Hand-over after my visit to the model aircraft brand.

They want a sub-micro metal gear servo under their own label, made for them under contract. It moves the control surfaces of small radio-controlled planes, and is also sold singly as a spare. Their customers strip plastic gears when a surface hits the ground on landing.

**Volume and price:** 100,000 a year. They aim at US$7 ex works, packed with a horn and its screw.

**Performance at 4.8 V:** 0.18 N m at stall, 600°/s unloaded, 3.8 W drawn at stall. It must hold 0.45 kg steadily at 13 mm from the axis. Controlled travel is at least 60° either way. Play at the horn is at most 2° with the motor held; more invites flutter.

**Supply and signal:** 4.8 to 6 V from the receiver, pulses of 1 to 2 ms, JR-pattern three-way plug at 2.54 mm pitch. At least 100 mm of free lead; longer runs use extensions. A 10 N tug on the lead mustn't reach its joints inside.

**Fit:** the servo slides in sideways between two rails, 25 mm apart and up to 8 mm deep, in a bay 12.6 mm wide. It is held by M2 screws at 30 mm centres. It may reach 19 mm below the rails' top face, and stand 36 mm high in all with horn and screw fitted. The lead leaves at one end, under the rail.

**Linkage:** 0.9 mm pushrod wire, with a choice of lever lengths that covers 8 to 13 mm.

**Mass:** 15 g at most, with lead, horn and screw.

**Surroundings:** outdoors, with vibration, dust and damp grass. No immersion.

**Branding:** a flat spot on top for a label of at least 5 x 8 mm.

The designer's answer:

### What the plane asks of the servo

The steady load is 0.45 × 9.81 × 0.013 = 0.057 N m, a third of stall. Strength follows from a jam on 6 V, where torque rises by a quarter to 0.225 N m. The pushrod then pulls hardest on the shortest lever: 0.225 / 0.0072 = 31 N.

The bay sets the gears' size. A case 12 mm wide with 1.1 mm walls leaves 9.8 mm inside.

### Four reductions in a 25 mm gap

A brushed motor 10 x 8 x 12 mm gives 1.3 mN m at 0.8 A and runs at 24,000 rpm. At 58% efficiency, an estimate, it needs about 240:1.

| Choice | Taken | Alternative | Why that loses |
|---|---|---|---|
| Stages | four, 241:1 | three of 30:7, 79:1 | about 68 mN m at the horn |
| Gear axes | gears alternate between one pin and the output axis | a pin for each gear, in a row | 4 × 5.55 + 5 + 4.5 = 31.7 mm long |
| Case | closed cup, cover, and a carrier for the works | open middle case with a bottom lid | wires are soldered through a 22 x 10 mm opening |
| Motor | iron core | coreless | price |
| Position sensor | potentiometer | magnet and sensing chip | price |
| Upper output bearing | bronze bush | ball bearing | price |

Motor, pin and output stand in line, 5.55 mm apart. Every pair has 37 teeth of module 0.3: 7:30, 7:30, 8:29 and 8:29. The largest wheel is 9.36 mm across, so it just fits the 9.8 mm room. Module 0.2 would give more ratio, but its shallower teeth would part sooner when moulded centres open.

The sensor sits under the output and the board stands upright below it, beside the motor. That keeps the case 17 mm deep below the tabs.

### Teeth to survive a landing

The last mesh carries 0.225 / 0.00435 = 52 N along the pitch line. Over its 3 mm face, Hertz pressure at the pitch point is about 1,430 MPa in a 6 V jam and 740 MPa at 0.06 N m. Brass would yield, so the two slow meshes are 42CrMo4 at 30 HRC. The fast ones carry a few newtons and stay brass and bronze, which cut faster.

Each wheel sits on its pinion's own teeth, turned down to form a spline. The bronze first pinion is staked. The steel ones aren't: a stake would spread their 0.26 to 0.29 mm stubs by about half, and this steel stretches about 11%. They are pressed 0.01 to 0.03 mm tight, and their bores are burnished afterwards.

### Carrying the output without loading the sensor

The output gear, stop lug, journal and spline are one steel piece. It runs in the bush above and, 10.9 mm lower, on a hardened 1.38 mm spindle in the carrier. The lower bearing takes up to 35 N, so the spindle bends at 35 × 5.15 / 0.258 = 700 MPa. The 0.98 mm gear pin sees up to 55 × 1.9 × 5.7 / 7.6 / 0.092 = 850 MPa as a simple beam. Both must be hardened; 420 then yields at about 1,350 MPa.

A shoulder on the spindle passes a push on the horn into the carrier; the bush takes a pull. Only the spindle's D-shaped end turns the sensor.

The lug meets stops in the cover at 90° either way, and control ends 10° earlier. In a 6 V jam it presses with 59 N on about 1.3 x 1.5 mm, 30 MPa. Cool ABS yields at about 40 MPa, so it bears that; a hot case or a landing knock is still to be worked out.

### Torque and heat

- Stall: 1.3 mN m × 241 × 0.58 = 0.18 N m.
- Speed: 24,000 / 241 = 99.6 rpm, or 597°/s, before the gears' drag.
- Steady load: 0.057 / (241 × 0.58) = 0.41 mN m at the motor, about 0.25 A. Its 6 Ω winding then makes about 0.4 W.
- A jam makes 4 to 6 W, so the firmware has to cut the duty after about 2 s.

### Pieces and how they are made

At 100,000 a year, moulds and bar-fed lathes pay.

| Piece | Material | Process |
|---|---|---|
| Cup, cover | ABS | injection moulded, straight draw |
| Carrier | PA6-GF30 | injection moulded |
| Horn | PA6 | injection moulded |
| Cable sleeve | TPE | moulded onto the lead |
| Output gear shaft | 42CrMo4 | turned, spline rolled, lug milled, hobbed, nickel plated |
| Output spindle | stainless 420 | headed, hardened, ground |
| Output bush | phosphor bronze | turned, knurled |
| First and second wheel | brass C360 | turned, broached, hobbed |
| Third wheel | 42CrMo4 | turned, broached, hobbed |
| First pinion | phosphor bronze | turned, hobbed, staked |
| Second and third pinion | 42CrMo4 | turned, hobbed |
| Motor pinion | brass C360 | turned, hobbed |
| Control board | FR4 | etched, reflowed |
| Motor pad, label | foam, PET | die cut |

The carrier is glass-filled because it sets the gears' centres and holds the warm motor. The core pins for those centres stand together in one mould half, where they can be corrected on first shots. The lead's slot in the cup is open to the rim, so the mould needs no side core; a tongue on the carrier closes it.

Bought: motor, potentiometer, gear pin, four 1 x 12 case screws, horn screw, lead and inner wires, plug with contacts, and twist tie.

### Lead and wires

Three cores leave 5.7 mm above the bottom. The sleeve's top is 9.3 mm below the tabs, so it clears an 8 mm rail. Its flange takes a tug into the end wall. Two wires run to the motor and three to the sensor. No cable crosses the moving joint.

### Building it upside down

1. Press bush and pin into the inverted cover.
2. Add the output with its spindle, then the third, second and first gears, with grease.
3. Glue the motor into the carrier and lower it over pin and spindle.
4. Fit sensor and board, and solder with the works open on all sides.
5. Set the sleeve on the tongue, lower the cup and drive the four screws from the cover's side.

The screws clamp the carrier between cup and cover, and leave 0.1 mm at the seam. For service, they come out and the cup draws off the board. To reach the gears, the sensor must be pulled off the spindle.

### Check against the brief

- **Stall torque, speed, power:** 0.18 N m and 3.8 W by calculation; to be tested, since the efficiency is an estimate. Speed falls just short of 600°/s, so the motor needs a faster winding, with torque and power worked out again.
- **0.45 kg at 13 mm:** torque is enough; motor heat to be tested.
- **Travel:** met, 80° either way for 60°.
- **Play:** estimated at 1.4°; to be tested.
- **Supply and signal:** to be tested. A freshly charged five-cell pack exceeds 6 V and is outside the rating; the brand must say whether its customers use one.
- **Plug and free lead:** met, JR pattern and about 130 mm as drawn, for 100 mm.
- **10 N tug:** to be tested.
- **Bay and rails:** met, 24.4 x 12 mm in 25 x 12.6 mm, with 2.4 mm holes at 30 mm.
- **Depth and height:** met, 17 mm of 19, and 32.6 mm of 36 with horn and screw.
- **Linkage:** met, five 1.0 mm holes from 7.2 to 14.4 mm, for 8 to 13 mm.
- **Mass:** met by calculation, 13.5 g of 15 g.
- **Label:** met, 5.7 x 9.8 mm, for 5 x 8 mm.
- **Landing knocks, vibration, dust, damp:** to be tested. The knock's torque must be measured first, and tooth bending worked out from it. There is no gasket or shaft seal; if damp gets in, the board needs a coating.
- **US$7 at 100,000 a year:** not costed; parts, labour and packing must be priced before release. Iron-core motor, potentiometer, plain bush and fast gears of brass and bronze serve it.

Two weak spots remain. The meshes lose continuous contact if their centres open by about 0.11 mm, so the moulded seats must be proved on first articles. Frequent stalls will wear the last mesh: 1,430 MPa is nearly twice what steel of 30 HRC endures. Its life must be worked out, and the pair nitrided or the torque on 6 V capped if it falls short.

design.py (build123d, millimetres) builds the pieces and their assembly, and ends with product, the parts list, where each made piece names the folder of its shop programs. Its other words: bodies: what moves as one, the first standing still; joins: how the copies of a body hold; joints: a tree, each at 0 in the pose drawn; stops: copies that meet at the end of a range; couples: gears, screws, belts and cables; cables: drawn only; order: each copy with the way it comes from, and how far; show: about six seconds of the product at work; set: formed after fitting; beside: lies by the product; in_place: wound, tied or threaded where it sits; yearly: how many are made in a year; spec: the ratings, loads, sizes and flows of such a product; drives: what moves each axis; tools: tool points with their payload; tolerances: datums, sizes and fits that matter, by piece. Part 1 of 2:

FILE: design.py
"""Sub-micro metal gear servo, 13 to 14 g, with its horn and horn screw lying beside it."""
import functools
import math

from build123d import *


# Case
LENGTH, WIDTH = 24.4, 12  # at the seam
SEAM_Z, TOP_Z = 17, 23.3
SEAM_GAP = 0.1  # the screws clamp the carrier, not the rims
WALL = 1.1
DRAFT = 0.5
CUP_CORNER_R, CUP_FOOT_R = 0.9, 0.7
COVER_CORNER_R, EDGE_R, BLEND_R = 0.6, 0.2, 0.2
TAB_SPAN, TAB_T, TAB_CORNER_R, TAB_EDGE_R = 35.5, 1.3, 0.2, 0.15
TAB_HOLE_D, TAB_HOLE_PITCH = 2.4, 30  # ISO 273 medium clearance for M2
TURRET_D, TURRET_H, WAIST_R = 11.4, 3.5, 0.8
LOBE_D = 5.2
CROWN_D, CROWN_LOBE_D, CROWN_H, CROWN_WAIST_R = 9.3, 2.9, 0.5, 0.6
BOSS_D, BOSS_H = 2.3, 1.0
CROWN_Z = TOP_Z + TURRET_H + CROWN_H
LABEL_X, LABEL_L, LABEL_W, LABEL_T, LABEL_R = -6.0, 5.7, 9.8, 0.1, 0.6

# Case screws, thread-forming, 1 x 12
SCREW_PITCH = (21.6, 9.2)
SCREW_D, SCREW_HEAD_D, SCREW_HEAD_H = 1.0, 1.9, 0.8
SCREW_L = 12
SCREW_SINK_D, SCREW_SINK = 2.0, 0.5
SCREW_HOLE_D, PILOT_D, PILOT_DEPTH = 1.1, 0.8, 4.8
CUP_COLUMN_R, COVER_COLUMN_R, COLUMN_BLEND_R, FLOOR_R = 1.3, 1.5, 0.5, 0.3

# Axes: the gear pin stands in the middle, between motor and output
MODULE = 0.3
TEETH_SUM = 37  # of each pair
CENTRES = MODULE * TEETH_SUM / 2
OUTPUT_X, MOTOR_X = CENTRES, -CENTRES
TRAVEL = 90  # from neutral to each stop; the controller stays 10 short of them

# Gear train: 7:30, 7:30, 8:29, 8:29, in all 241:1
PINION_TEETH = {0: 7, 1: 7, 2: 8, 3: 8}  # 0 is the motor's
WHEEL_TEETH = {gear + 1: TEETH_SUM - teeth for gear, teeth in PINION_TEETH.items()}  # 4 is the output gear
FACE = {1: 0.7, 2: 0.8, 3: 1.2, 4: 3.0}
PRESSURE_ANGLE = 20
SHIFT = {1: 0.5, 2: 0.5, 3: 0.6, 4: 0.5}  # of each stage: its pinion plus, its wheel minus
PINION_TIP_D = {0: 2.93, 1: 2.93, 2: 3.28, 3: 3.25}  # leaves a land of a quarter module
WHEEL_ADDENDUM, DEDENDUM = 1.1, 1.25  # modules; the long tips keep each mesh unbroken until its centres open by 0.1
BACKLASH = 0.03  # off the wheels' teeth
GEAR_GAP, END_PLAY = 0.5, 0.2
SEAT_D = {1: 2.0, 2: 2.5, 3: 2.5}  # over the slots of each wheel's splined bore
SEAT_DRILL_D = {1: 1.75, 2: 2.05, 3: 2.05}
SEAT_PRESS, FLANK_PRESS = 0.03, 0.01
STAKE = {1: 0.15}  # the countersink that the bronze pinion's end is spread into; the steel pinions are only pressed in
LEAD_IN, TOOTH_CHAMFER, SMALL_CHAMFER = 0.3, 0.2, 0.1
BORE_D = {0: 1.0, 1: 1.0, 2: 1.4, 3: 1.0}  # of each pinion
RUN_PLAY = 0.02  # off each shaft
PIN_D, PIN_L = BORE_D[1] - RUN_PLAY, 12

# Carrier
DECK_Z, DECK_T, DECK_PLAY = 16.1, 1.2, 0.03
LEDGE_Z = 17.8  # where its four corner posts bear in the cover
MOTOR_Z, POT_Z, SKIRT_Z = 14.5, 14.2, 12.5  # motor and sensor bear on the first two, between cheeks that reach the third
SEAT_RING_W, PILOT_PLAY, GLUE_GAP, POT_SEAT_D = 0.9, 0.02, 0.1, 4.4
BULKHEAD_X, BULKHEAD_T = 0.35, 1.0
PIN_BOSS_D, PIN_BOSS_H, PIN_Z, PIN_PLAY = 2.8, 0.3, 15.1, 0.01
POST_D, POST_BORE_D, POST_CUT = 3.4, 1.6, 0.3
NOTCH_D = 1.3

# Heights in the gear train
WHEEL_Z = {1: DECK_Z + PIN_BOSS_H}
for gear in (2, 3, 4):
    WHEEL_Z[gear] = WHEEL_Z[gear - 1] + FACE[gear - 1] + GEAR_GAP
OUTPUT_Z = WHEEL_Z[4]
STOP_Z, BUSH_Z = 24, 25.7  # inside the turret: the undersides of the stops and of the bush
MOTOR_PINION_Z = 16
PINION_L = {0: 1.6, 1: WHEEL_Z[3] - WHEEL_Z[1], 2: OUTPUT_Z - END_PLAY / 2 - WHEEL_Z[2], 3: STOP_Z - END_PLAY - WHEEL_Z[3]}

# Output shaft
TIP_Z, COLLAR_Z = 30.8, 28.1
BUSH_BORE_D, JOURNAL_CHAMFER, PLATING = 4.7, 0.15, 0.003
JOURNAL_D = BUSH_BORE_D - RUN_PLAY - 2 * PLATING
SPLINE_D, SPLINE_ROOT_D, SPLINE_TEETH, SPLINE_L, SPLINE_CHAMFER = 4.4, 4.1, 40, 2.0, 0.3
NECK_D = 4.0
THREAD_D, THREAD_PITCH, MOUTH_D = 2, 0.4, 2.2
THREAD_DEPTH, TAP_DRILL_D, TAP_DRILL_DEPTH, DRILL_ANGLE = 4.2, 1.6, 5.2, 140
HUB_D, LUG_FLANK, LUG_ROOT_R = 5.3, 0.13, 1.25  # the lug spans three teeth; its flanks lie beside the outer ones' tips

# Spindle, pressed into the output gear: its lower journal, the axle of gear 2 and the sensor's drive
SPINDLE_D, SPINDLE_KNURL_D, SPINDLE_GRIP = BORE_D[2] - RUN_PLAY, 1.46, 3.4  # the knurl is drawn plain
SHOULDER_Z, SHOULDER_HOLE_D = 14.8, 1.1  # the shoulder takes a push on the output into the carrier
KEY_D, KEY_FLAT, KEY_L, KEY_FLAT_L, KEY_PRESS = 1.0, 0.8, 2.8, 2.2, 0.02  # the D-shaped end; its flat is measured from the far side

# Inside the turret
GEAR_ROOM_D, PINION_ROOM_D = 9.5, 3.5
BUSH_D, BUSH_L, BUSH_PRESS = 6.0, 1.2, 0.08  # the bush's knurl is drawn plain
SHAFT_HOLE_D = 4.9
STOP_R, LUG_RELIEF = 3.15, 0.15
PIN_PRESS = 0.08  # the knurl on the pin's upper end is drawn plain

# Motor, size M10
MOTOR_D, MOTOR_FLATS, MOTOR_L, MOTOR_CAP_L = 10, 8, 12, 2
MOTOR_BOSS_D, MOTOR_BOSS_H, MOTOR_HEEL_D, MOTOR_HEEL_H = 4, 1.0, 3.5, 0.5
MOTOR_SHAFT_D, MOTOR_SHAFT_L, KNURL_D = 1.0, 3.2, 1.07  # the knurl is drawn plain
UNIT_PLAY = 0.2  # end play inside motor and sensor
CAN_T, MAGNET_BORE_D, MAGNET_W, MAGNET_L, MAGNET_DROP = 0.4, 6.8, 5.4, 7.5, 1.2
ARMATURE_D, ARMATURE_L, ARMATURE_DROP, COMMUTATOR_D, COMMUTATOR_L = 6.4, 5.5, 2.2, 2.0, 2.0
TERMINAL_Y, TERMINAL_W, TERMINAL_T, TERMINAL_L = 3.0, 1.0, 0.2, 1.2

# Potentiometer
POT_D, POT_FLATS, POT_H, POT_WALL = 8.5, 7.5, 2.4, 0.6
POT_LUG_X, POT_LUG_W, POT_LUG_T, POT_LUG_L = 3.2, 0.8, 0.2, 1.0
WIPER_D, WIPER_HUB_D = 6.2, 2.6

# Board, upright under the sensor in two forks of the carrier
BOARD_W, BOARD_H, BOARD_T, BOARD_CORNER_R = 9.3, 10.3, 0.8, 0.5
BOARD_X, BOARD_TOP_Z = 2.8, 11.6
BOARD_Z = BOARD_TOP_Z - BOARD_H / 2
FORK_GAP, PRONG_T, FORK_Z = 0.9, 1.0, 9.1
WIRE_HOLE_D, WIRE_PITCH, WIRE_ROW, WIRE_D = 0.65, 1.3, 4.1, 0.5
PAD_L, PAD_W, PAD_T, PAD_R = 8, 4, 1.5, 1

# Lead, sleeve and plug
LEAD_Z, CORE_D = 5.7, 1.1
SLEEVE_ROOT, SLEEVE_TIP, SLEEVE_L, SLEEVE_R = (6.0, 4.0), (4.8, 2.4), 5.2, 0.8
SLEEVE_FLANGE, SLEEVE_FLANGE_L = (5.6, 4.5), 1.2  # takes a pull on the lead into the wall
LEAD_HOLE, SLOT_LEAN, TONGUE_PLAY, SLEEVE_GRIP = (4.5, 2.5), 3, 0.05, 0.2  # the foot of a slot in the end wall, which a tongue of the carrier closes
SLEEVE_NECK = (LEAD_HOLE[0], LEAD_HOLE[1] + SLEEVE_GRIP)
END_WALL_X = LENGTH / 2 - (SEAM_Z - SEAM_GAP - LEAD_Z) * math.tan(math.radians(DRAFT))
PLUG_L, PLUG_W, PLUG_T, PLUG_PITCH = 13.5, 7.7, 2.5, 2.54  # JR servo socket
PLUG_COLLAR_L, PLUG_COLLAR, PLUG_KEY = 4.8, 0.15, 0.4
PLUG_STEP_L, PLUG_GROOVE = 6.4, (3.8, 0.3, 0.12)
PLUG_CAVITY, PLUG_MOUTH, PLUG_NOSE = 1.8, 0.9, 0.8
LATCH_X, LATCH_L, LATCH_DEPTH = 8.0, 2.0, 0.6
CONTACT_W, CONTACT_L, CONTACT_T, CRIMP_L = 1.8, 6, 0.3, 4.5
PLUG_AT, PLUG_TURN = (63.3, -13.6, 4.1), (-40, 46, -42)
# The folded lead, from the sleeve to the plug: its middle core, and the way across from brown to orange.
LEAD_WAY = [
    ((23.5, 0, 5.6), (0, 1, 0)), ((30.6, 0, 5.6), (0, 1, 0)), ((37.3, 0, 5.8), (0, 1, 0)), ((45.1, 0, 6.5), (0, 1, 0.1)),
    ((50.2, 0, 7.5), (0, 1, 0.1)), ((52.1, -0.2, 10.3), (0.1, 1, 0.1)), ((49.3, -0.6, 12.5), (0, 0.9, 0.3)), ((44.9, -0.8, 11.4), (-0.2, 0.9, 0.4)),
    ((40.8, -0.7, 9.1), (-0.2, 0.9, 0.5)), ((37, -0.6, 7.8), (-0.1, 0.9, 0.5)), ((30.6, -1.4, 7.8), (-0.1, 1, 0.2)), ((25.2, -2.2, 8.1), (-0.1, 0.9, -0.5)),
    ((20.7, -2.2, 9), (-0.1, 0.3, -0.9)), ((19.3, 0.9, 9.8), (-0.3, 0.2, -0.9)), ((22.9, 3.1, 9), (-0.2, 0, -1)), ((32.2, 3.1, 6.3), (-0.3, -0.2, -0.9)),
    ((40.3, 2.3, 4.5), (-0.2, -0.4, -0.9)), ((48.1, 0.2, 3.7), (-0.2, -0.3, -0.9)), ((54.9, -3.9, 3.4), (-0.1, -0.2, -1)), ((59.6, -8.2, 3.6), (0.2, 0, -1)),
]
TIE_AT, TIE_AXIS, TIE_W, TIE_T = (38.8, 0.5, 5.7), (0.95, -0.12, 0.28), 2.6, 0.25
TIE_ROUND = [(-1.7, -0.1), (1.6, -2.8), (2.5, -0.6), (2.5, 0.7), (-0.3, 3.1), (-2.3, 1.9)]  # the outermost cores
TWIST_D, TWIST_R, TWIST_H, TWIST_TURNS = 0.9, 0.35, 2.3, 1

# Horn and its M2 x 4 screw
HORN_HUB_D, HORN_H, ARM_T, ARM_BLEND_R = 6.4, 3.9, 1.2, 1.5
ARM_REACH, ARM_ROOT_W, ARM_TIP_W = 16, 5.0, 3.4
HORN_HOLE_D, HORN_HOLES, HORN_HOLE_X, HORN_HOLE_PITCH = 1.0, 5, 7.2, 1.8
HORN_RECESS_D, HORN_RECESS, HORN_MOUTH_D, HORN_MOUTH = 3.8, 0.3, 4.9, 0.6
HORN_WEB, HORN_SCREW_HOLE_D, SPLINE_PRESS = 0.7, 2.2, 0.03  # a push fit without play
HORN_SCREW_L, HORN_SCREW_HEAD_D, HORN_SCREW_HEAD_H = 4, 3.2, 1.1
HORN_AT, HORN_TURN, HORN_SCREW_AT = (-12.7, -28.7), 86, (0.8, -28.1)

UP = (Align.CENTER, Align.CENTER, Align.MIN)
DOWN = (Align.CENTER, Align.CENTER, Align.MAX)


def level(z):
    return Plane.XY.offset(z)


def facing_down(z):
    return Plane((0, 0, z), x_dir=(1, 0, 0), z_dir=(0, 0, -1))


def lean(height):
    """What the draft takes off a wall over that height."""
    return height * math.tan(math.radians(DRAFT))


def drill_point(d):
    return d / 2 / math.tan(math.radians(DRILL_ANGLE / 2))


def wheel_tip_d(gear):
    return MODULE * (WHEEL_TEETH[gear] + 2 * (WHEEL_ADDENDUM - SHIFT[gear]))


def gear_outline(teeth, shift, tip_d, thinner=0.0):
    """Hobbed spur teeth, the first on +X: the root curve that the hob's corner leaves, then the involute."""
    alpha, step = math.radians(PRESSURE_ANGLE), 2 * math.pi / teeth
    pitch_r, tip_r = MODULE * teeth / 2, tip_d / 2
    base_r, root_r = pitch_r * math.cos(alpha), pitch_r - MODULE * (DEDENDUM - shift)

    def half_thickness(depth):
        return (MODULE * (math.pi / 4 + depth * math.tan(alpha)) - thinner / 2) / pitch_r

    def involute(r):
        roll = math.acos(base_r / r)
        return half_thickness(shift) + math.tan(alpha) - alpha - math.tan(roll) + roll

    def root(r):
        roll = math.acos(root_r / r)
        return half_thickness(DEDENDUM) + root_r * math.tan(roll) / pitch_r - roll

    def spaced(low, high):
        return [low + (high - low) * (k / 4) ** 2 for k in range(5)]

    def at(r, angle):
        return r * math.cos(angle), r * math.sin(angle)

    form_r = next(r for r in (base_r + k / 1000 for k in range(1000)) if involute(r) <= root(r))
    flank = [(r, involute(r)) for r in spaced(form_r, tip_r)]
    foot = [(r, root(r)) for r in spaced(root_r, form_r)[:-1]] + flank[:1]
    with BuildSketch() as outline:
        with BuildLine():
            for mid in (k * step for k in range(teeth)):
                for side in (-1, 1):
                    for curve in (foot, flank):
                        Spline([at(r, mid + side * half) for r, half in curve])
                ThreePointArc(at(tip_r, mid - involute(tip_r)), at(tip_r, mid), at(tip_r, mid + involute(tip_r)))
                ThreePointArc(at(root_r, mid + root(root_r)), at(root_r, mid + step / 2), at(root_r, mid + step - root(root_r)))
        make_face()
    return outline.sketch


def pinion_outline(gear, thinner=0.0):
    return gear_outline(PINION_TEETH[gear], SHIFT[gear + 1], PINION_TIP_D[gear], thinner)


def wheel_outline(gear):
    return gear_outline(WHEEL_TEETH[gear], -SHIFT[gear], wheel_tip_d(gear), BACKLASH)


def spline_points(tight=0.0):
    """Corners of the 40 serrations: a crest and a root, each a fifth of the pitch wide."""
    step = 2 * math.pi / SPLINE_TEETH
    corners = ((-0.4, SPLINE_ROOT_D), (-0.1, SPLINE_D), (0.1, SPLINE_D), (0.4, SPLINE_ROOT_D))
    return [((d - tight) / 2 * math.cos((k + f) * step), (d - tight) / 2 * math.sin((k + f) * step)) for k in range(SPLINE_TEETH) for f, d in corners]


def lug_outline():
    """Thrust hub and stop lug, the lug on +X and cut off beyond the turret's wall."""
    angle = 2 * math.pi / WHEEL_TEETH[4]
    apex_x, reach = -LUG_FLANK / math.sin(angle), TURRET_D / 2
    with BuildSketch() as outline:
        Polygon((apex_x, 0), *((reach, side * (reach - apex_x) * math.tan(angle)) for side in (-1, 1)), align=None)
        Circle(HUB_D / 2)
        fillet([v for v in outline.vertices() if 0 < v.X < HUB_D / 2 and abs(v.Y) > LUG_FLANK], LUG_ROOT_R)
    return outline.sketch


def keyhole(big_d, small_d, waist_r):
    """A circle round the output blended into one round the gear pin."""
    big, small = big_d / 2 + waist_r, small_d / 2 + waist_r
    x = (OUTPUT_X ** 2 + small ** 2 - big ** 2) / (2 * OUTPUT_X)
    waist, output = Vector(x, math.sqrt(small ** 2 - x ** 2)), Vector(OUTPUT_X, 0)
    on_small, on_big = waist * (small_d / 2 / small), output + (waist - output) * (big_d / 2 / big)
    with BuildSketch() as outline:
        with BuildLine():
            ThreePointArc(on_small, (-small_d / 2, 0), (on_small.X, -on_small.Y))
            ThreePointArc(on_big, (OUTPUT_X + big_d / 2, 0), (on_big.X, -on_big.Y))
            mirror(RadiusArc(on_small, on_big, -waist_r), Plane.XZ)
        make_face()
    return outline.sketch


def inside_outline(inset=0.0):
    with BuildSketch() as outline:
        Rectangle(LENGTH - 2 * (WALL + inset), WIDTH - 2 * (WALL + inset))
    return outline.sketch


def room(mouth, inset, depth, column_r):
    """The hollow of cup or cover, from the plane of its mouth, less the corners that the screws run in."""
    with BuildPart() as hollow:
        with BuildSketch(mouth) as section:
            add(inside_outline(inset))
            with GridLocations(*SCREW_PITCH, 2, 2):
                Circle(column_r, mode=Mode.SUBTRACT)
            fillet(section.vertices(), COLUMN_BLEND_R)
        extrude(amount=depth)
        draft([face for face in hollow.faces() if abs(face.normal_at().Z) < 0.5], mouth, DRAFT)
        fillet(hollow.edges().group_by(Axis(mouth.origin, mouth.z_dir))[-1], FLOOR_R)
    return hollow.part


def flatted(d, across):
    """A circle with two flats that face along Y."""
    with BuildSketch() as outline:
        Circle(d / 2)
        Rectangle(2 * d, across, mode=Mode.INTERSECT)
    return outline.sketch


def slot_half(z):
    """Half the width of the lead's slot at that height."""
    return LEAD_HOLE[0] / 2 + (z - LEAD_Z) * math.tan(math.radians(SLOT_LEAN))


def lead_slot(start, length, play=0.0):
    """The slot in the end wall, down from the rim to the sleeve's seat; along +X from start"""
    foot, rim = LEAD_Z - LEAD_HOLE[1] / 2, SEAM_Z - SEAM_GAP
    with BuildPart() as slot:
        with BuildSketch(Plane.YZ.offset(start)) as section:
            Polygon(*((side * (slot_half(z) - play), z) for side, z in ((-1, foot), (1, foot), (1, rim), (-1, rim))), align=None)
            fillet(section.vertices().group_by(Axis.Y)[0], SLEEVE_R)
        extrude(amount=length)
    return slot.part


@functools.cache
def cup_skin():
    with BuildPart() as skin:
        with BuildSketch(facing_down(SEAM_Z - SEAM_GAP)):
            RectangleRounded(LENGTH, WIDTH, CUP_CORNER_R)
        extrude(amount=SEAM_Z - SEAM_GAP, taper=DRAFT)
        fillet(skin.edges().group_by(Axis.Z)[0], CUP_FOOT_R)
    return skin.part


@functools.cache
def make_cup():
    rim, ledge = SEAM_Z - SEAM_GAP, DECK_Z - DECK_T
    with BuildPart() as cup:
        add(cup_skin())
        # Register for the carrier, and the room under it between four screw columns
        extrude(facing_down(rim) * inside_outline(), rim - ledge, taper=DRAFT, mode=Mode.SUBTRACT)
        add(room(facing_down(ledge), lean(rim - ledge), ledge - WALL, CUP_COLUMN_R), mode=Mode.SUBTRACT)
        with Locations((0, 0, ledge)), GridLocations(*SCREW_PITCH, 2, 2):
            Cylinder(SCREW_HOLE_D / 2, rim - ledge, align=UP, mode=Mode.SUBTRACT)
            Cylinder(PILOT_D / 2, PILOT_DEPTH, align=DOWN, mode=Mode.SUBTRACT)
        add(lead_slot(END_WALL_X - 2 * WALL, 3 * WALL), mode=Mode.SUBTRACT)
    return cup.part


def tabs():
    """Both tabs as one plate, blended into the cover's end walls."""
    wall_x = LENGTH / 2 - lean(TAB_T + BLEND_R)
    with BuildPart() as plate:
        with BuildSketch():
            RectangleRounded(TAB_SPAN, WIDTH, TAB_CORNER_R)
        extrude(amount=TAB_T, taper=DRAFT)
        fillet(plate.edges().group_by(Axis.Z)[-1], TAB_EDGE_R)
        with BuildSketch(Plane.XZ):
            with Locations((0, TAB_T)):
                Rectangle(2 * (wall_x + BLEND_R), BLEND_R, align=(Align.CENTER, Align.MIN))
            with Locations((0, TAB_T + BLEND_R)), GridLocations(2 * (wall_x + BLEND_R), 0, 2, 1):
                Circle(BLEND_R, mode=Mode.SUBTRACT)
        extrude(amount=WIDTH / 2 - COVER_CORNER_R, both=True)
    return plate.part


def turret():
    """Turret over the output gear, lobe over the last pinion, the crown on both and the pin's boss, each blended at its foot; z = 0 is the cover's top."""
    spread = BLEND_R + SMALL_CHAMFER / 5
    with BuildSketch() as boss:
        Circle(BOSS_D / 2)
    tiers = ((keyhole(TURRET_D, LOBE_D, WAIST_R), TURRET_H, BLEND_R, EDGE_R), (keyhole(CROWN_D, CROWN_LOBE_D, CROWN_WAIST_R), CROWN_H, BLEND_R, EDGE_R),
             (boss.sketch, BOSS_H, BLEND_R / 3, EDGE_R / 2))
    with BuildPart() as stack:
        extrude(keyhole(TURRET_D + 2 * spread, LOBE_D + 2 * spread, WAIST_R - spread), -EDGE_R)
        z = 0
        for outline, height, blend_r, edge_r in tiers:
            extrude(level(z) * outline, height, taper=DRAFT)
            fillet(stack.faces().filter_by(Plane.XY).sort_by(Axis.Z)[-2].inner_wires()[0].edges(), blend_r)
            fillet(stack.edges().group_by(Axis.Z)[-1], edge_r)
            z += height
    return stack.part


@functools.cache
def cover_skin():
    """Stands on z = 0, the underside of the tabs."""
    top = TOP_Z - SEAM_Z
    with BuildPart() as skin:
        with BuildSketch():
            RectangleRounded(LENGTH, WIDTH, COVER_CORNER_R)
        extrude(amount=top, taper=DRAFT)
        fillet(skin.edges().group_by(Axis.Z)[-1], EDGE_R)
        add(tabs())
        add(turret().moved(Pos(0, 0, top)))
    return skin.part


def cover_holes():
    """Tab holes and the sinks of the screw heads."""
    with BuildPart() as holes:
        with GridLocations(TAB_HOLE_PITCH, 0, 2, 1):
            Cylinder(TAB_HOLE_D / 2, TAB_T, align=UP)
        with Locations((0, 0, TOP_Z - SEAM_Z)), GridLocations(*SCREW_PITCH, 2, 2):
            Cylinder(SCREW_SINK_D / 2, SCREW_SINK, align=DOWN)
    return holes.part


@functools.cache
def make_cover():
    ledge, ceiling, top, stop, bush = (z - SEAM_Z for z in (LEDGE_Z, TOP_Z - WALL, TOP_Z, STOP_Z, BUSH_Z))
    with BuildPart() as cover:
        add(cover_skin())
        add(cover_holes(), mode=Mode.SUBTRACT)
        # Register for the carrier, and the gear room between four screw columns
        extrude(inside_outline(), ledge, taper=DRAFT, mode=Mode.SUBTRACT)
        add(room(level(ledge), lean(ledge), ceiling - ledge, COVER_COLUMN_R), mode=Mode.SUBTRACT)
        # The turret's room runs down through the ceiling's fillet
        mouth = ceiling - FLOOR_R
        extrude(level(mouth) * keyhole(GEAR_ROOM_D, PINION_ROOM_D, WAIST_R), stop - mouth, taper=DRAFT, mode=Mode.SUBTRACT)
        # Screw holes, drafted, at their size halfway up the columns
        with GridLocations(*SCREW_PITCH, 2, 2):
            Cone(SCREW_HOLE_D / 2 + lean(ceiling / 2), SCREW_HOLE_D / 2 - lean(top - ceiling / 2), top, align=UP, mode=Mode.SUBTRACT)
        # The lug's way; the solid sector that is left has a stop at each end, shaped to the lug's flank
        with BuildSketch(level(stop)):
            with Locations((OUTPUT_X, 0)):
                Rectangle(TURRET_D, TURRET_D, align=(Align.MIN, Align.CENTER))
                for end in (-TRAVEL, TRAVEL):
                    add(lug_outline(), rotation=end)
                Circle(STOP_R)
                Circle(GEAR_ROOM_D / 2 - lean(stop - mouth), mode=Mode.INTERSECT)
        extrude(amount=bush + LUG_RELIEF - stop, mode=Mode.SUBTRACT)
        # Seat of the bush, which stands proud of the roof and takes a pull on the shaft
        with Locations((OUTPUT_X, 0, bush)):
            Cylinder(BUSH_D / 2, BUSH_L, align=UP, mode=Mode.SUBTRACT)
            Cylinder(SHAFT_HOLE_D / 2, CROWN_Z - BUSH_Z, align=UP, mode=Mode.SUBTRACT)
        # Socket that the gear pin is pressed into, with its lead-in
        with Locations((0, 0, stop)):
            Cylinder(PIN_D / 2, PIN_Z + PIN_L - STOP_Z, align=UP, mode=Mode.SUBTRACT)
            Cone(PIN_D / 2 + SMALL_CHAMFER, PIN_D / 2, LEAD_IN, align=UP, mode=Mode.SUBTRACT)
    return cover.part


def carrier_deck():
    """The deck and its four corner posts, which enter cup and cover; z = 0 is the deck's top."""
    with BuildPart() as deck:
        extrude(level(-DECK_T) * inside_outline(DECK_PLAY), LEDGE_Z - DECK_Z + DECK_T)
        chamfer(deck.edges().group_by(Axis.Z)[-1], EDGE_R)
        with BuildSketch():
            add(inside_outline())
            with GridLocations(*SCREW_PITCH, 2, 2):
                Circle(COVER_COLUMN_R, mode=Mode.SUBTRACT)
        extrude(amount=LEDGE_Z - DECK_Z, mode=Mode.SUBTRACT)
        with GridLocations(*SCREW_PITCH, 2, 2):
            Cylinder(NOTCH_D / 2, WIDTH, mode=Mode.SUBTRACT)
    return deck.part


def carrier_tongue():
    """Closes the cup's slot above the sleeve, flush with the wall; z = 0 is the deck's top."""
    tip, rim = LEAD_Z + LEAD_HOLE[1] / 2 - DECK_Z, SEAM_Z - SEAM_GAP - DECK_Z
    width = 2 * (slot_half(DECK_Z) - TONGUE_PLAY)
    inner, outer = LENGTH / 2 - WALL - DECK_PLAY, LENGTH / 2 - lean(rim)
    with BuildPart() as tongue:
        for plane, length in ((facing_down(0), -tip), (level(0), rim)):
            with BuildSketch(plane):
                with Locations(((inner + outer) / 2, 0)):
                    Rectangle(outer - inner, width)
            extrude(amount=length, taper=DRAFT)
        with Locations((inner, 0, 0)):
            Box(WALL, width, DECK_T, align=DOWN)
        add(lead_slot(0, LENGTH, TONGUE_PLAY).moved(Pos(0, 0, -DECK_Z)), mode=Mode.INTERSECT)
    return tongue.part


@functools.cache
def make_carrier():
    """The deck that holds motor, sensor, board, gear pin and spindle; z = 0 is its top"""
    motor, pot, skirt = MOTOR_Z - DECK_Z, POT_Z - DECK_Z, SKIRT_Z - DECK_Z
    cheek_l, cheek_w = SCREW_PITCH[0] - 2 * (CUP_COLUMN_R + COLUMN_BLEND_R), WIDTH - 2 * WALL - GLUE_GAP
    with BuildPart() as carrier:
        add(carrier_deck())
        add(carrier_tongue())
        # Cheeks for the flats of motor and sensor, tied by a bulkhead
        with BuildSketch(facing_down(-DECK_T)):
            Rectangle(cheek_l, cheek_w)
            for flats, side in ((MOTOR_FLATS, Align.MAX), (POT_FLATS, Align.MIN)):
                with Locations((BULKHEAD_X, 0)):
                    Rectangle(LENGTH, flats + GLUE_GAP, align=(side, Align.CENTER), mode=Mode.SUBTRACT)
            with Locations((BULKHEAD_X, 0)):
                Rectangle(BULKHEAD_T, cheek_w)
        extrude(amount=-DECK_T - skirt, taper=DRAFT)
        # Two forks for the board's edges, with funnelled mouths
        fork_y = POT_FLATS / 2 + GLUE_GAP, cheek_w / 2 - GLUE_GAP / 2
        with BuildSketch(facing_down(skirt)):
            with Locations((BOARD_X, 0)), GridLocations(0, sum(fork_y), 1, 2):
                Rectangle(FORK_GAP + 2 * PRONG_T, fork_y[1] - fork_y[0])
        extrude(amount=SKIRT_Z - FORK_Z, taper=DRAFT)
        with BuildSketch(Plane.XZ):
            with Locations((BOARD_X, FORK_Z - DECK_Z)):
                Rectangle(FORK_GAP, BOARD_TOP_Z - FORK_Z, align=(Align.CENTER, Align.MIN))
                Trapezoid(FORK_GAP + 2 * LEAD_IN, LEAD_IN, 45, align=(Align.CENTER, Align.MIN))
        extrude(amount=WIDTH / 2, both=True, mode=Mode.SUBTRACT)
        # Seat and pilot of the motor
        with Locations((MOTOR_X, 0, motor)):
            Cylinder(MOTOR_BOSS_D / 2 + SEAT_RING_W, -DECK_T - motor, align=UP)
            Cylinder((MOTOR_BOSS_D + PILOT_PLAY) / 2, -motor, align=UP, mode=Mode.SUBTRACT)
        # Boss of the gear pin, on which gear 1 runs
        socket_r = (PIN_D + PIN_PLAY) / 2
        with Locations((0, 0, motor)):
            Cylinder(PIN_BOSS_D / 2, PIN_BOSS_H - motor, align=UP)
        with Locations((0, 0, PIN_BOSS_H)):
            Cylinder(socket_r, WHEEL_Z[1] - PIN_Z + END_PLAY / 2, align=DOWN, mode=Mode.SUBTRACT)
            Cone(socket_r, socket_r + SMALL_CHAMFER, LEAD_IN, align=DOWN, mode=Mode.SUBTRACT)
        # Crescent post under gear 2, open toward gear 1
        with BuildSketch():
            with Locations((OUTPUT_X, 0)):
                Circle(POST_D / 2)
                Circle(POST_BORE_D / 2, mode=Mode.SUBTRACT)
            with Locations((OUTPUT_X - POST_CUT, 0)):
                Rectangle(POST_D, POST_D, align=(Align.MAX, Align.CENTER), mode=Mode.SUBTRACT)
        extrude(amount=WHEEL_Z[2] - DECK_Z)
        # Seat of the sensor, and in it the spindle's bearing with its thrust floor
        with Locations((OUTPUT_X, 0, pot)):
            Cylinder(POT_SEAT_D / 2, -DECK_T - pot, align=UP)
            Cylinder(SHOULDER_HOLE_D / 2, -pot, align=UP, mode=Mode.SUBTRACT)
        with Locations((OUTPUT_X, 0, 0)):
            Cylinder(BORE_D[2] / 2, DECK_Z - SHOULDER_Z, align=DOWN, mode=Mode.SUBTRACT)
            Cone(BORE_D[2] / 2, POST_BORE_D / 2, SMALL_CHAMFER, align=DOWN, mode=Mode.SUBTRACT)
    return carrier.part


def seat_outline(gear):
    """A wheel's bore: the section of its pinion's turned-down teeth, half a pitch back from the wheel's own."""
    with BuildSketch() as outline:
        add(pinion_outline(gear, FLANK_PRESS), rotation=-180 / WHEEL_TEETH[gear])
        Circle(SEAT_D[gear] / 2, mode=Mode.INTERSECT)
        Circle(SEAT_DRILL_D[gear] / 2)
    return outline.sketch


def mouth_d(gear):
    return SEAT_D[gear] + 2 * STAKE.get(gear, SMALL_CHAMFER)


def wheel(gear):
    """Countersunk below if its pinion is staked. Otherwise it has a lead-in on top, and its flat underside lies over what its gear rests on."""
    mouth_r = mouth_d(gear) / 2
    with BuildPart() as part:
        extrude(wheel_outline(gear), FACE[gear])
        with Locations(level(0) if gear in STAKE else facing_down(FACE[gear])):
            Cone(mouth_r, 0, mouth_r, align=UP, mode=Mode.SUBTRACT)
        extrude(seat_outline(gear), FACE[gear], mode=Mode.SUBTRACT)
    return part.part


def pinion_body(gear, bottom, seat=()):
    """Chamfered on top, where it slides onto its shaft and into mesh. seat: the (radius, z) that its lower end is turned to."""
    tip_r, bore_r, top = PINION_TIP_D[gear] / 2, BORE_D[gear] / 2, PINION_L[gear]
    with BuildPart() as part:
        extrude(level(bottom) * pinion_outline(gear), top - bottom)
        with BuildSketch(Plane.XZ):
            Polygon((tip_r - TOOTH_CHAMFER, top), (tip_r + TOOTH_CHAMFER, top - 2 * TOOTH_CHAMFER), (tip_r + TOOTH_CHAMFER, top), align=None)
            Polygon((0, bottom), (bore_r, bottom), (bore_r, top - SMALL_CHAMFER), (bore_r + SMALL_CHAMFER, top), (0, top), align=None)
            if seat:
                Polygon((CENTRES, bottom), (CENTRES, seat[-1][1]), *reversed(seat), align=None)
        revolve(axis=Axis.Z, mode=Mode.SUBTRACT)
    return part.part


def turned_pinion(gear, bottom=0):
    """The teeth run on through the seat as a spline: their flanks drive the wheel, their turned tips centre and grip it."""
    seat_r = (SEAT_D[gear] + SEAT_PRESS) / 2
    return pinion_body(gear, bottom, [(seat_r - SMALL_CHAMFER, bottom), (seat_r, bottom + SMALL_CHAMFER), (seat_r, FACE[gear])])


def staked_pinion(gear):
    """The ends of the spline are spread into the wheel's countersink, and clamp it against the shoulder."""
    seat_r = (SEAT_D[gear] + SEAT_PRESS) / 2
    return pinion_body(gear, 0, [(mouth_d(gear) / 2, 0), (seat_r, STAKE[gear] - SEAT_PRESS / 2), (seat_r, FACE[gear])])


def make_wheel_1():
    return wheel(1)


def make_wheel_2():
    return wheel(2)


def make_wheel_3():
    return wheel(3)


def make_pinion_1():
    return staked_pinion(1)


def make_pinion_2():
    return turned_pinion(2)


def make_pinion_3():
    return turned_pinion(3)


def make_motor_pinion():
    return pinion_body(0, 0)


def make_spindle():
    """z = 0 is the thrust shoulder."""
    knurl = OUTPUT_Z - SHOULDER_Z
    with BuildPart() as spindle:
        Cylinder(SPINDLE_D / 2, knurl, align=UP)
        with Locations((0, 0, knurl)):
            Cylinder(SPINDLE_KNURL_D / 2, SPINDLE_GRIP, align=UP)
        Cylinder(KEY_D / 2, KEY_L, align=DOWN)
        ends = spindle.edges().group_by(Axis.Z)
        chamfer(ends[0] + ends[-1], SMALL_CHAMFER)
        with Locations((KEY_FLAT - KEY_D / 2, 0, -KEY_L)):
            Box(KEY_D, KEY_D, KEY_FLAT_L, align=(Align.MIN, Align.CENTER, Align.MIN), mode=Mode.SUBTRACT)
    return spindle.part


def make_output_shaft():
    """Output gear, stop lug, journal and spline in one; z = 0 is the gear's underside."""
    hub, collar, tip = BUSH_Z - END_PLAY - OUTPUT_Z, COLLAR_Z - OUTPUT_Z, TIP_Z - OUTPUT_Z
    teeth = wheel_outline(4)
    with BuildPart() as shaft:
        extrude(teeth, FACE[4])
        # Thrust hub with the stop lug, which swings through the half away from the pinion; the hob runs through it
        with BuildSketch(level(FACE[4])):
            add(lug_outline())
            add(teeth, mode=Mode.INTERSECT)
        extrude(amount=hub - FACE[4])
        # Journal and neck
        with Locations((0, 0, hub)):
            Cylinder(JOURNAL_D / 2, collar - hub, align=UP)
        chamfer(shaft.edges().group_by(Axis.Z)[-1], JOURNAL_CHAMFER)
        with Locations((0, 0, collar)):
            Cylinder(NECK_D / 2, tip - SPLINE_L - collar, align=UP)
        # Rolled spline, chamfered to lead into the horn
        with BuildSketch(level(tip - SPLINE_L)):
            Polygon(*spline_points(), align=None)
        extrude(amount=SPLINE_L)
        with BuildSketch(Plane.XZ):
            Polygon((SPLINE_D / 2 - SPLINE_CHAMFER, tip), (SPLINE_D / 2 + SPLINE_CHAMFER, tip - 2 * SPLINE_CHAMFER), (SPLINE_D / 2 + SPLINE_CHAMFER, tip), align=None)
        revolve(axis=Axis.Z, mode=Mode.SUBTRACT)
        # M2 for the horn screw
        with Locations((0, 0, tip)):
            Cone(THREAD_D / 2, MOUTH_D / 2, (MOUTH_D - THREAD_D) / 2, align=DOWN, mode=Mode.SUBTRACT)
            Cylinder(THREAD_D / 2, THREAD_DEPTH, align=DOWN, mode=Mode.SUBTRACT)
            Cylinder(TAP_DRILL_D / 2, TAP_DRILL_DEPTH, align=DOWN, mode=Mode.SUBTRACT)
        with Locations((0, 0, tip - TAP_DRILL_DEPTH)):
            Cone(0, TAP_DRILL_D / 2, drill_point(TAP_DRILL_D), align=DOWN, mode=Mode.SUBTRACT)
        # Bore for the spindle's knurl
        Cylinder(BORE_D[2] / 2, SPINDLE_GRIP + LEAD_IN, align=UP, mode=Mode.SUBTRACT)
        Cone(BORE_D[2] / 2 + SMALL_CHAMFER, BORE_D[2] / 2, SMALL_CHAMFER, align=UP, mode=Mode.SUBTRACT)
        with Locations((0, 0, SPINDLE_GRIP + LEAD_IN)):
            Cone(BORE_D[2] / 2, 0, drill_point(BORE_D[2]), align=UP, mode=Mode.SUBTRACT)
    return shaft.part


def make_bush():
    with BuildPart() as bush:
        Cylinder((BUSH_D + BUSH_PRESS) / 2, BUSH_L, align=UP)
        chamfer(bush.edges().group_by(Axis.Z)[-1], SMALL_CHAMFER)
        Cylinder(BUSH_BORE_D / 2, BUSH_L, align=UP, mode=Mode.SUBTRACT)
    return bush.part


def horn_outline():
    with BuildSketch() as outline:
        tip_x = ARM_REACH - ARM_TIP_W / 2
        taper = math.asin((ARM_ROOT_W - ARM_TIP_W) / (2 * tip_x))
        side = (tip_x + ARM_TIP_W / 2 * math.sin(taper), ARM_TIP_W / 2 * math.cos(taper))
        with BuildLine():
            Polyline(side, (0, ARM_ROOT_W / 2), (0, -ARM_ROOT_W / 2), (side[0], -side[1]))
            ThreePointArc((side[0], -side[1]), (ARM_REACH, 0), side)
        make_face()
        Circle(HORN_HUB_D / 2)
        fillet([v for v in outline.vertices() if 0 < v.X < HORN_HUB_D / 2], ARM_BLEND_R)
    return outline.sketch


@functools.cache
def make_horn():
    """Lies on its outer face, z = 0, with the splined socket up."""
    floor = HORN_RECESS + HORN_WEB
    with BuildPart() as horn:
        extrude(horn_outline(), ARM_T)
        with BuildSketch(level(ARM_T)):
            Circle(HORN_HUB_D / 2)
        extrude(amount=HORN_H - ARM_T, taper=DRAFT)
        fillet(horn.edges().group_by(Axis.Z)[-1], EDGE_R)
        with BuildSketch(level(floor)):
            Polygon(*spline_points(SPLINE_PRESS), align=None)
        extrude(amount=HORN_H - floor, mode=Mode.SUBTRACT)
        with Locations((0, 0, HORN_H)):
            Cylinder(HORN_MOUTH_D / 2, HORN_MOUTH, align=DOWN, mode=Mode.SUBTRACT)
        with Locations((0, 0, HORN_H - HORN_MOUTH)):
            Cone(SPLINE_D / 2 + SMALL_CHAMFER - LEAD_IN, SPLINE_D / 2 + SMALL_CHAMFER, LEAD_IN, align=DOWN, mode=Mode.SUBTRACT)
        Cylinder(HORN_RECESS_D / 2, HORN_RECESS, align=UP, mode=Mode.SUBTRACT)
        Cylinder(HORN_SCREW_HOLE_D / 2, floor, align=UP, mode=Mode.SUBTRACT)
        with Locations([(HORN_HOLE_X + k * HORN_HOLE_PITCH, 0) for k in range(HORN_HOLES)]):
            Cylinder(HORN_HOLE_D / 2, ARM_T, align=UP, mode=Mode.SUBTRACT)
    return horn.part


def flat_lead(start, length):
    """The room of the three cores side by side, along +X from start."""
    with BuildPart() as lead:
        with BuildSketch(Plane.YZ.offset(start)):
            SlotOverall(3 * CORE_D, CORE_D)
        extrude(amount=length)
    return lead.part


@functools.cache
def sleeve_skin():
    """Along +X, from the outside of the end wall."""
    with BuildPart() as skin:
        for x, size in ((0, SLEEVE_ROOT), (SLEEVE_L, SLEEVE_TIP)):
            with BuildSketch(Plane.YZ.offset(x)):
                RectangleRounded(*size, SLEEVE_R)
        loft(ruled=True)
        fillet(skin.edges().group_by(Axis.X)[-1], EDGE_R)
        # Neck in the wall, and the flange behind it
        with BuildSketch(Plane.YZ):
            RectangleRounded(*SLEEVE_NECK, SLEEVE_R)
        extrude(amount=-WALL)
        with BuildSketch(Plane.YZ.offset(-WALL)):
            RectangleRounded(*SLEEVE_FLANGE, SLEEVE_R)
        extrude(amount=-SLEEVE_FLANGE_L)
    return skin.part


def make_sleeve():
    """Moulded onto the lead."""
    with BuildPart() as sleeve:
        add(sleeve_skin())
        add(flat_lead(-WALL - SLEEVE_FLANGE_L, SLEEVE_L + WALL + SLEEVE_FLANGE_L), mode=Mode.SUBTRACT)
    return sleeve.part


def make_label():
    with BuildPart() as label:
        with BuildSketch():
            RectangleRounded(LABEL_L, LABEL_W, LABEL_R)
        extrude(amount=LABEL_T)
    return label.part


def make_pad():
    with BuildPart() as pad:
        with BuildSketch():
            RectangleRounded(PAD_L, PAD_W, PAD_R)
        extrude(amount=PAD_T)
    return pad.part

# Wire holes of the board, as (x, y): lead and motor along the lower edge, the sensor along the upper
LEAD_HOLES = [(k * WIRE_PITCH, -WIRE_ROW) for k in (-1, 0, 1)]
MOTOR_HOLES = [(k * TERMINAL_Y, -WIRE_ROW) for k in (-1, 1)]
SENSOR_HOLES = [(k * WIRE_PITCH, WIRE_ROW) for k in (-1, 0, 1)]


def board_outline():
    with BuildSketch() as outline:
        RectangleRounded(BOARD_W, BOARD_H, BOARD_CORNER_R)
    return outline.sketch


def make_board():
    with BuildPart() as board:
        with BuildSketch():
            add(board_outline())
            with Locations(LEAD_HOLES + MOTOR_HOLES + SENSOR_HOLES):
                Circle(WIRE_HOLE_D / 2, mode=Mode.SUBTRACT)
        extrude(amount=BOARD_T)
    return board.part


def make_motor_can():
    """Can, magnets and front bush; z = 0 is the front face."""
    can_l = MOTOR_L - MOTOR_CAP_L
    with BuildPart() as can:
        extrude(flatted(MOTOR_D, MOTOR_FLATS), -can_l)
        fillet(can.edges().group_by(Axis.Z)[-1], EDGE_R)
        extrude(level(-CAN_T) * flatted(MOTOR_D - 2 * CAN_T, MOTOR_FLATS - 2 * CAN_T), CAN_T - can_l, mode=Mode.SUBTRACT)
        with BuildSketch(level(-MAGNET_DROP)):
            add(flatted(MOTOR_D - CAN_T, MAGNET_W))
            Circle(MAGNET_BORE_D / 2, mode=Mode.SUBTRACT)
        extrude(amount=-MAGNET_L)
        Cylinder(MOTOR_BOSS_D / 2, MOTOR_BOSS_H, align=UP)
        chamfer(can.edges().group_by(Axis.Z)[-1], LEAD_IN)
        Cylinder((MOTOR_SHAFT_D + RUN_PLAY) / 2, 2 * MOTOR_BOSS_H, mode=Mode.SUBTRACT)
    return can.part


def make_motor_cap():
    """Brush cap with the rear bush and both terminals; the same origin as the can."""
    with BuildPart() as cap:
        extrude(level(-MOTOR_L) * flatted(MOTOR_D, MOTOR_FLATS), MOTOR_CAP_L)
        with Locations((0, 0, -MOTOR_L)):
            Cylinder(MOTOR_HEEL_D / 2, MOTOR_HEEL_H, align=DOWN)
            Cylinder((MOTOR_SHAFT_D + RUN_PLAY) / 2, MOTOR_CAP_L, align=UP, mode=Mode.SUBTRACT)
            with GridLocations(0, 2 * TERMINAL_Y, 1, 2):
                Box(TERMINAL_W, TERMINAL_T, TERMINAL_L, align=DOWN)
        with Locations((0, 0, MOTOR_CAP_L - MOTOR_L)):
            Cylinder(ARMATURE_D / 2, MOTOR_CAP_L / 2, align=DOWN, mode=Mode.SUBTRACT)
    return cap.part


def make_motor_rotor():
    """Shaft, three wound poles and commutator; the same origin as the can."""
    with BuildPart() as rotor:
        with Locations((0, 0, MOTOR_SHAFT_L)):
            Cylinder(MOTOR_SHAFT_D / 2, MOTOR_SHAFT_L + MOTOR_L - UNIT_PLAY / 2, align=DOWN)
            Cylinder(KNURL_D / 2, MOTOR_SHAFT_L + MOTOR_Z - MOTOR_PINION_Z, align=DOWN)
        chamfer(rotor.edges().group_by(Axis.Z)[-1], SMALL_CHAMFER)
        with BuildSketch(level(-ARMATURE_DROP)):
            Circle(ARMATURE_D / 2)
            with PolarLocations(ARMATURE_D / 2, 3, start_angle=60):
                SlotOverall(ARMATURE_D / 2, MOTOR_SHAFT_D, mode=Mode.SUBTRACT)
        extrude(amount=-ARMATURE_L)
        with Locations((0, 0, -ARMATURE_DROP - ARMATURE_L / 2)), PolarLocations(ARMATURE_D / 4, 3):
            Box(ARMATURE_D / 4, ARMATURE_D / 3, ARMATURE_L + ARMATURE_DROP)
        with Locations((0, 0, MOTOR_CAP_L / 2 + UNIT_PLAY / 2 - MOTOR_L)):
            Cylinder(COMMUTATOR_D / 2, COMMUTATOR_L, align=UP)
        with Locations((0, 0, -CAN_T - UNIT_PLAY / 2)):
            Cylinder(COMMUTATOR_D / 2, CAN_T, align=DOWN)
    return rotor.part


def make_pot():
    """Housing with its track and three lugs; z = 0 is the face that seats."""
    with BuildPart() as pot:
        extrude(flatted(POT_D, POT_FLATS), -POT_H)
        Cylinder((WIPER_HUB_D + UNIT_PLAY) / 2, POT_H, align=DOWN, mode=Mode.SUBTRACT)
        with Locations((0, 0, -POT_WALL)):
            Cylinder((WIPER_D + UNIT_PLAY) / 2, POT_H - 2 * POT_WALL, align=DOWN, mode=Mode.SUBTRACT)
        with Locations((POT_LUG_X, 0, -POT_H)), GridLocations(0, WIRE_PITCH, 1, 3):
            Box(POT_LUG_T, POT_LUG_W, POT_LUG_L, align=DOWN)
    return pot.part


def make_pot_rotor():
    """Wiper disc on a hollow hub, which grips the spindle's D-shaped end and floats with it; the same origin as the housing."""
    key_r = (KEY_D - KEY_PRESS) / 2
    with BuildPart() as rotor:
        with Locations((0, 0, -POT_H / 2)):
            Cylinder(WIPER_D / 2, POT_H - 2 * (POT_WALL + UNIT_PLAY))
            Cylinder(WIPER_HUB_D / 2, POT_H - 2 * LEAD_IN)
        with BuildSketch():
            Circle(key_r)
            with Locations((KEY_FLAT - KEY_PRESS - key_r, 0)):
                Rectangle(KEY_D, KEY_D, align=(Align.MIN, Align.CENTER), mode=Mode.SUBTRACT)
        extrude(amount=-POT_H, mode=Mode.SUBTRACT)
        with Locations((0, 0, -LEAD_IN)):
            Cone(key_r + SMALL_CHAMFER - LEAD_IN, key_r + SMALL_CHAMFER, LEAD_IN, align=DOWN, mode=Mode.SUBTRACT)
    return rotor.part


def make_gear_pin():
    with BuildPart() as pin:
        Cylinder(PIN_D / 2, PIN_L, align=UP)
        with Locations((0, 0, PIN_L)):
            Cylinder((PIN_D + PIN_PRESS) / 2, PIN_Z + PIN_L - STOP_Z - LEAD_IN, align=DOWN)
        ends = pin.edges().group_by(Axis.Z)
        chamfer(ends[0] + ends[-1], SMALL_CHAMFER)
    return pin.part


def pan_screw(d, length, head_d, head_h, point):
    """Cross-recessed pan head on z = 0, shank down, its last `point` tapered."""
    with BuildPart() as screw:
        with BuildSketch(Plane.XZ):
            with BuildLine():
                Polyline((0.3 * head_d, head_h), (0, head_h), (0, -length), (d / 2 - min(point, 0.4 * d), -length), (d / 2, point - length), (d / 2, 0), (head_d / 2, 0), (head_d / 2, 0.45 * head_h))
                TangentArc((head_d / 2, 0.45 * head_h), (0.3 * head_d, head_h), tangent=(0, 1))
            make_face()
        revolve(axis=Axis.Z)
        for turn in (0, 90):
            with BuildSketch(Plane.XZ.rotated((0, 0, turn))):
                Polygon((-0.29 * head_d, head_h), (-0.1 * head_d, 0.25 * head_h), (0.1 * head_d, 0.25 * head_h), (0.29 * head_d, head_h), align=None)
            extrude(amount=0.07 * head_d, both=True, mode=Mode.SUBTRACT)
    return screw.part


def make_case_screw():
    return pan_screw(SCREW_D, SCREW_L, SCREW_HEAD_D, SCREW_HEAD_H, 0.8 * SCREW_D)


def make_horn_screw():
    return pan_screw(THREAD_D, HORN_SCREW_L, HORN_SCREW_HEAD_D, HORN_SCREW_HEAD_H, THREAD_PITCH / 2)


def make_plug():
    """The wires enter at x = 0; the latches are on top, the two polarising chamfers below."""
    with BuildPart() as plug:
        with BuildSketch(Plane.YZ) as section:
            Rectangle(PLUG_W, PLUG_T)
            chamfer(section.vertices().group_by(Axis.Y)[0], PLUG_KEY)
        extrude(amount=PLUG_L)
        chamfer(plug.edges().group_by(Axis.X)[-1], EDGE_R)
        Box(PLUG_COLLAR_L, PLUG_W + 2 * PLUG_COLLAR, PLUG_T + 2 * PLUG_COLLAR, align=(Align.MIN, Align.CENTER, Align.CENTER))
        # The collar runs on further on top, and has a fine groove below
        Box(PLUG_STEP_L, PLUG_W, PLUG_T / 2 + PLUG_COLLAR, align=(Align.MIN, Align.CENTER, Align.MIN))
        with Locations((0, 0, -PLUG_T / 2 - PLUG_COLLAR)):
            Box(*PLUG_GROOVE, align=(Align.MIN, Align.CENTER, Align.MIN), mode=Mode.SUBTRACT)
        with BuildSketch(Plane.XZ):
            Polygon((LATCH_X, PLUG_T / 2), (LATCH_X, PLUG_T / 2 - LATCH_DEPTH), (LATCH_X + LATCH_L / 4, PLUG_T / 2 - LATCH_DEPTH), (LATCH_X + LATCH_L, PLUG_T / 2), align=None)
        extrude(amount=PLUG_W, both=True, mode=Mode.SUBTRACT)
        with BuildSketch(Plane.YZ), GridLocations(PLUG_PITCH, 0, 3, 1):
            Rectangle(PLUG_CAVITY, PLUG_CAVITY)
        extrude(amount=PLUG_L - PLUG_NOSE, mode=Mode.SUBTRACT)
        with BuildSketch(Plane.YZ), GridLocations(PLUG_PITCH, 0, 3, 1):
            Rectangle(PLUG_MOUTH, PLUG_MOUTH)
        extrude(amount=PLUG_L, mode=Mode.SUBTRACT)
        with BuildSketch(-Plane.YZ.offset(PLUG_L)), GridLocations(PLUG_PITCH, 0, 3, 1):
            Rectangle(PLUG_CAVITY, PLUG_CAVITY)
        extrude(amount=(PLUG_CAVITY - PLUG_MOUTH) / 2 + 0.1, taper=45, mode=Mode.SUBTRACT)
    return plug.part


def make_contact():
    """Crimp barrel and box for a 0.64 square pin; the same origin as the plug, on its own way."""
    box_x = PLUG_L - PLUG_NOSE - CONTACT_L
    with BuildPart() as contact:
        with BuildSketch(Plane.YZ.offset(box_x)):
            Rectangle(CONTACT_W, CONTACT_W)
            Rectangle(CONTACT_W - 2 * CONTACT_T, CONTACT_W - 2 * CONTACT_T, mode=Mode.SUBTRACT)
        extrude(amount=CONTACT_L)
        with BuildSketch(Plane.YZ.offset(box_x)):
            Circle(CORE_D / 2 + CONTACT_T)
            Circle(CORE_D / 2, mode=Mode.SUBTRACT)
        extrude(amount=-CRIMP_L)
    return contact.part


def make_tie():
    """A band round the three strands, along Z, with its ends twisted together on top."""
    top = max(TIE_ROUND, key=lambda p: p[1])
    root = Vector(top[0], top[1] + CORE_D / 2 + TIE_T / 2, 0)
    with BuildSketch() as bundle:
        Polygon(*TIE_ROUND, align=None)
        offset(amount=CORE_D / 2)
    with BuildPart() as tie:
        with BuildSketch():
            add(bundle.sketch)
            offset(amount=TIE_T)
        extrude(amount=TIE_W / 2, both=True)
        with BuildSketch(Plane(root, z_dir=(0, 1, 0))):
            with GridLocations(2 * TWIST_R, 0, 2, 1):
                Circle(TWIST_D / 2)
        add(Solid.extrude_linear_with_rotation(tie.pending_faces.pop(), root, (0, TWIST_H, 0), 360 * TWIST_TURNS))
        extrude(bundle.sketch, TIE_W, both=True, mode=Mode.SUBTRACT)
    return tie.part


PLUG_PLACE = Location(PLUG_AT, PLUG_TURN)


def wire(d, finish, points, start, end):
    """A cable through the points, smooth between the ways in which it starts and ends."""
    points = [Vector(p) for p in points]
    legs = [b - a for a, b in zip(points, points[1:])]
    ways = [Vector(start), *(a.normalized() * b.length + b.normalized() * a.length for a, b in zip(legs, legs[1:])), Vector(end)]
    return {"d": d, "finish": finish, "through": [["frame", list(p), list(w.normalized())] for p, w in zip(points, ways)]}


def lead_core(k, finish):
    """From its hole in the board, through the sleeve and the tie, into its contact."""
    y, z = LEAD_HOLES[k + 1]
    in_sleeve = [(END_WALL_X + x, k * CORE_D, LEAD_Z) for x in (-WALL - SLEEVE_FLANGE_L, -WALL, SLEEVE_L)]
    folded = [Vector(p) + Vector(across).normalized() * k * CORE_D for p, across in LEAD_WAY]
    in_plug = [(PLUG_PLACE * Pos(x, k * PLUG_PITCH, 0)).position for x in (-CORE_D, 0, PLUG_COLLAR_L)]
    return wire(CORE_D, finish, [(BOARD_X + BOARD_T / 2, y, BOARD_Z + z), *in_sleeve, *folded, *in_plug], (1, 0, 0), in_plug[-1] - in_plug[-2])


def motor_wire(k, finish):
    y, z = MOTOR_HOLES[k]
    terminal = (MOTOR_X, y, MOTOR_Z - MOTOR_L - TERMINAL_L + WIRE_D / 2)
    return wire(WIRE_D, finish, [terminal, ((MOTOR_X + BOARD_X) / 2, y + math.copysign(WIRE_D, y), terminal[2] + WIRE_D / 2), (BOARD_X, y, BOARD_Z + z)], (1, 0, 0), (1, 0, 0))


def sensor_wire(k, finish):
    y, z = SENSOR_HOLES[k]
    lug = (OUTPUT_X + POT_LUG_X, y, POT_Z - POT_H - POT_LUG_L + WIRE_D / 2)
    return wire(WIRE_D, finish, [lug, ((lug[0] + BOARD_X) / 2, y, BOARD_Z + z - WIRE_D / 2), (BOARD_X, y, BOARD_Z + z)], (-1, 0, -0.5), (-1, 0, 0))


if __name__ == "__main__":
    case_screw, contact = make_case_screw(), make_contact()
    half_pitch = {gear: 180 / teeth for gear, teeth in WHEEL_TEETH.items()}  # turns a gap toward the pinion
    tie_plane = Plane(TIE_AT, x_dir=Vector(0, 0, 1).cross(Vector(TIE_AXIS)), z_dir=TIE_AXIS)
    assembly = Compound(children=[
        Location((0, 0, 0)) * make_cup(),  # Cup-1
        Location((0, 0, SEAM_Z)) * make_cover(),  # Cover-1
        Location((0, 0, DECK_Z)) * make_carrier(),  # Carrier-1
        Location((OUTPUT_X, 0, BUSH_Z)) * make_bush(),  # Output bush-1
        Location((OUTPUT_X, 0, OUTPUT_Z)) * make_output_shaft(),  # Output gear shaft-1
        Location((OUTPUT_X, 0, SHOULDER_Z)) * make_spindle(),  # Output spindle-1
        Location((0, 0, PIN_Z)) * make_gear_pin(),  # Gear pin-1
        Location((0, 0, WHEEL_Z[1]), half_pitch[1]) * make_wheel_1(),  # First wheel-1
        Location((0, 0, WHEEL_Z[1])) * make_pinion_1(),  # First pinion-1
        Location((OUTPUT_X, 0, WHEEL_Z[2]), half_pitch[2]) * make_wheel_2(),  # Second wheel-1
        Location((OUTPUT_X, 0, WHEEL_Z[2])) * make_pinion_2(),  # Second pinion-1
        Location((0, 0, WHEEL_Z[3]), half_pitch[3]) * make_wheel_3(),  # Third wheel-1
        Location((0, 0, WHEEL_Z[3])) * make_pinion_3(),  # Third pinion-1
        Location((MOTOR_X, 0, MOTOR_PINION_Z)) * make_motor_pinion(),  # Motor pinion-1
        Location((MOTOR_X, 0, MOTOR_Z)) * make_motor_can(),  # Motor can-1
        Location((MOTOR_X, 0, MOTOR_Z)) * make_motor_cap(),  # Motor brush cap-1
        Location((MOTOR_X, 0, MOTOR_Z)) * make_motor_rotor(),  # Motor rotor-1
        Location((OUTPUT_X, 0, POT_Z)) * make_pot(),  # Potentiometer-1
        Location((OUTPUT_X, 0, POT_Z)) * make_pot_rotor(),  # Potentiometer rotor-1
        Location((BOARD_X + BOARD_T / 2, 0, BOARD_Z), (90, -90, 0)) * make_board(),  # Control board-1
        Location((MOTOR_X, 0, WALL)) * make_pad(),  # Motor pad-1
        Location((END_WALL_X, 0, LEAD_Z)) * make_sleeve(),  # Cable sleeve-1
        *[Location((0, 0, TOP_Z - SCREW_SINK)) * place * case_screw for place in GridLocations(*SCREW_PITCH, 2, 2)],  # Case screw
        Location((LABEL_X, 0, TOP_Z)) * make_label(),  # Label-1
        PLUG_PLACE * make_plug(),  # Plug-1
        *[PLUG_PLACE * place * contact for place in GridLocations(0, PLUG_PITCH, 1, 3)],  # Plug contact
        tie_plane.location * make_tie(),  # Twist tie-1
        Location((*HORN_AT, 0), HORN_TURN) * make_horn(),  # Horn-1
        Location((*HORN_SCREW_AT, HORN_SCREW_HEAD_H), (180, 0, 0)) * make_horn_screw(),  # Horn screw-1
    ])

MOTOR = "brushed DC motor M10, 4.8 V 0.8 A at stall, 24000 rpm, 1.3 mN m, knurled shaft, sparks suppressed by a ring varistor"
SENSOR = "rotary potentiometer 5 kOhm, 8.5 mm, 220 degrees, with a hollow acetal rotor for a 1 mm D shaft"
PLUG = "servo plug JR, 3 ways at 2.54 mm, 6 V 3 A, with crimp contacts"
GEAR_STEEL = "alloy steel 42CrMo4"  # of the two slow stages, quenched and tempered as sold, 30 HRC
ABOVE, BELOW = [0, 0, 1], [0, 0, -1]
ON_POST = [SCREW_PITCH[0] / 2 - SCREW_HOLE_D, SCREW_PITCH[1] / 2]  # where cover and carrier bear on each other
KNURL_SEAT = [-0.06, 0.04]  # the band of a moulded hole that a knurl is pressed into
CASE_SCREWS = [f"Case screw-{k}" for k in (1, 2, 3, 4)]


def axis(name, x, z, **more):
    return {"name": name, "type": "hinge", "on": "frame", "moves": name, "at": [x, 0, z], "axis": ABOVE, **more}


def mesh(follows, drive, gear, between):
    return {"follows": follows, "drive": drive, "ratio": -WHEEL_TEETH[gear] / PINION_TEETH[gear - 1], "between": between}


def press_seat(gear, over, band):
    """The band of a seat that holds its wheel without staking, and so must be tight in every pair."""
    return [{"at": [0, 0, FACE[gear] / 2], "d": SEAT_D[gear] + over, "size": band}] if gear in SEAT_D and gear not in STAKE else []


def compound_gear(name):
    return {"group": f"{name.lower()} gear", "steps": [{"put": [f"{name} pinion-1"]}, {"put": [f"{name} wheel-1"], "from": BELOW, "travel": 3}]}


product = {
    "name": "Sub-micro metal gear servo",
    "yearly": 100000,
    "pieces": {
        "Cup": {"folder": "cup", "material": "ABS", "finish": "black plastic"},
        "Cover": {"folder": "cover", "material": "ABS", "finish": "black plastic"},
        "Carrier": {"folder": "carrier", "material": "PA6-GF30", "finish": "black plastic"},
        "Output bush": {"folder": "output_bush", "material": "phosphor bronze", "finish": "bronze"},
        "Output gear shaft": {"folder": "output_gear_shaft", "material": GEAR_STEEL, "finish": "nickel"},
        "Output spindle": {"folder": "output_spindle", "material": "stainless steel 420", "finish": "stainless steel"},
        "First wheel": {"folder": "first_wheel", "material": "brass C360", "finish": "brass"},
        "Second wheel": {"folder": "second_wheel", "material": "brass C360", "finish": "brass"},
        "Third wheel": {"folder": "third_wheel", "material": GEAR_STEEL, "finish": "steel"},
        "First pinion": {"folder": "first_pinion", "material": "phosphor bronze", "finish": "bronze", "set": True},
        "Second pinion": {"folder": "second_pinion", "material": GEAR_STEEL, "finish": "steel"},
        "Third pinion": {"folder": "third_pinion", "material": GEAR_STEEL, "finish": "steel"},
        "Motor pinion": {"folder": "motor_pinion", "material": "brass C360", "finish": "brass"},
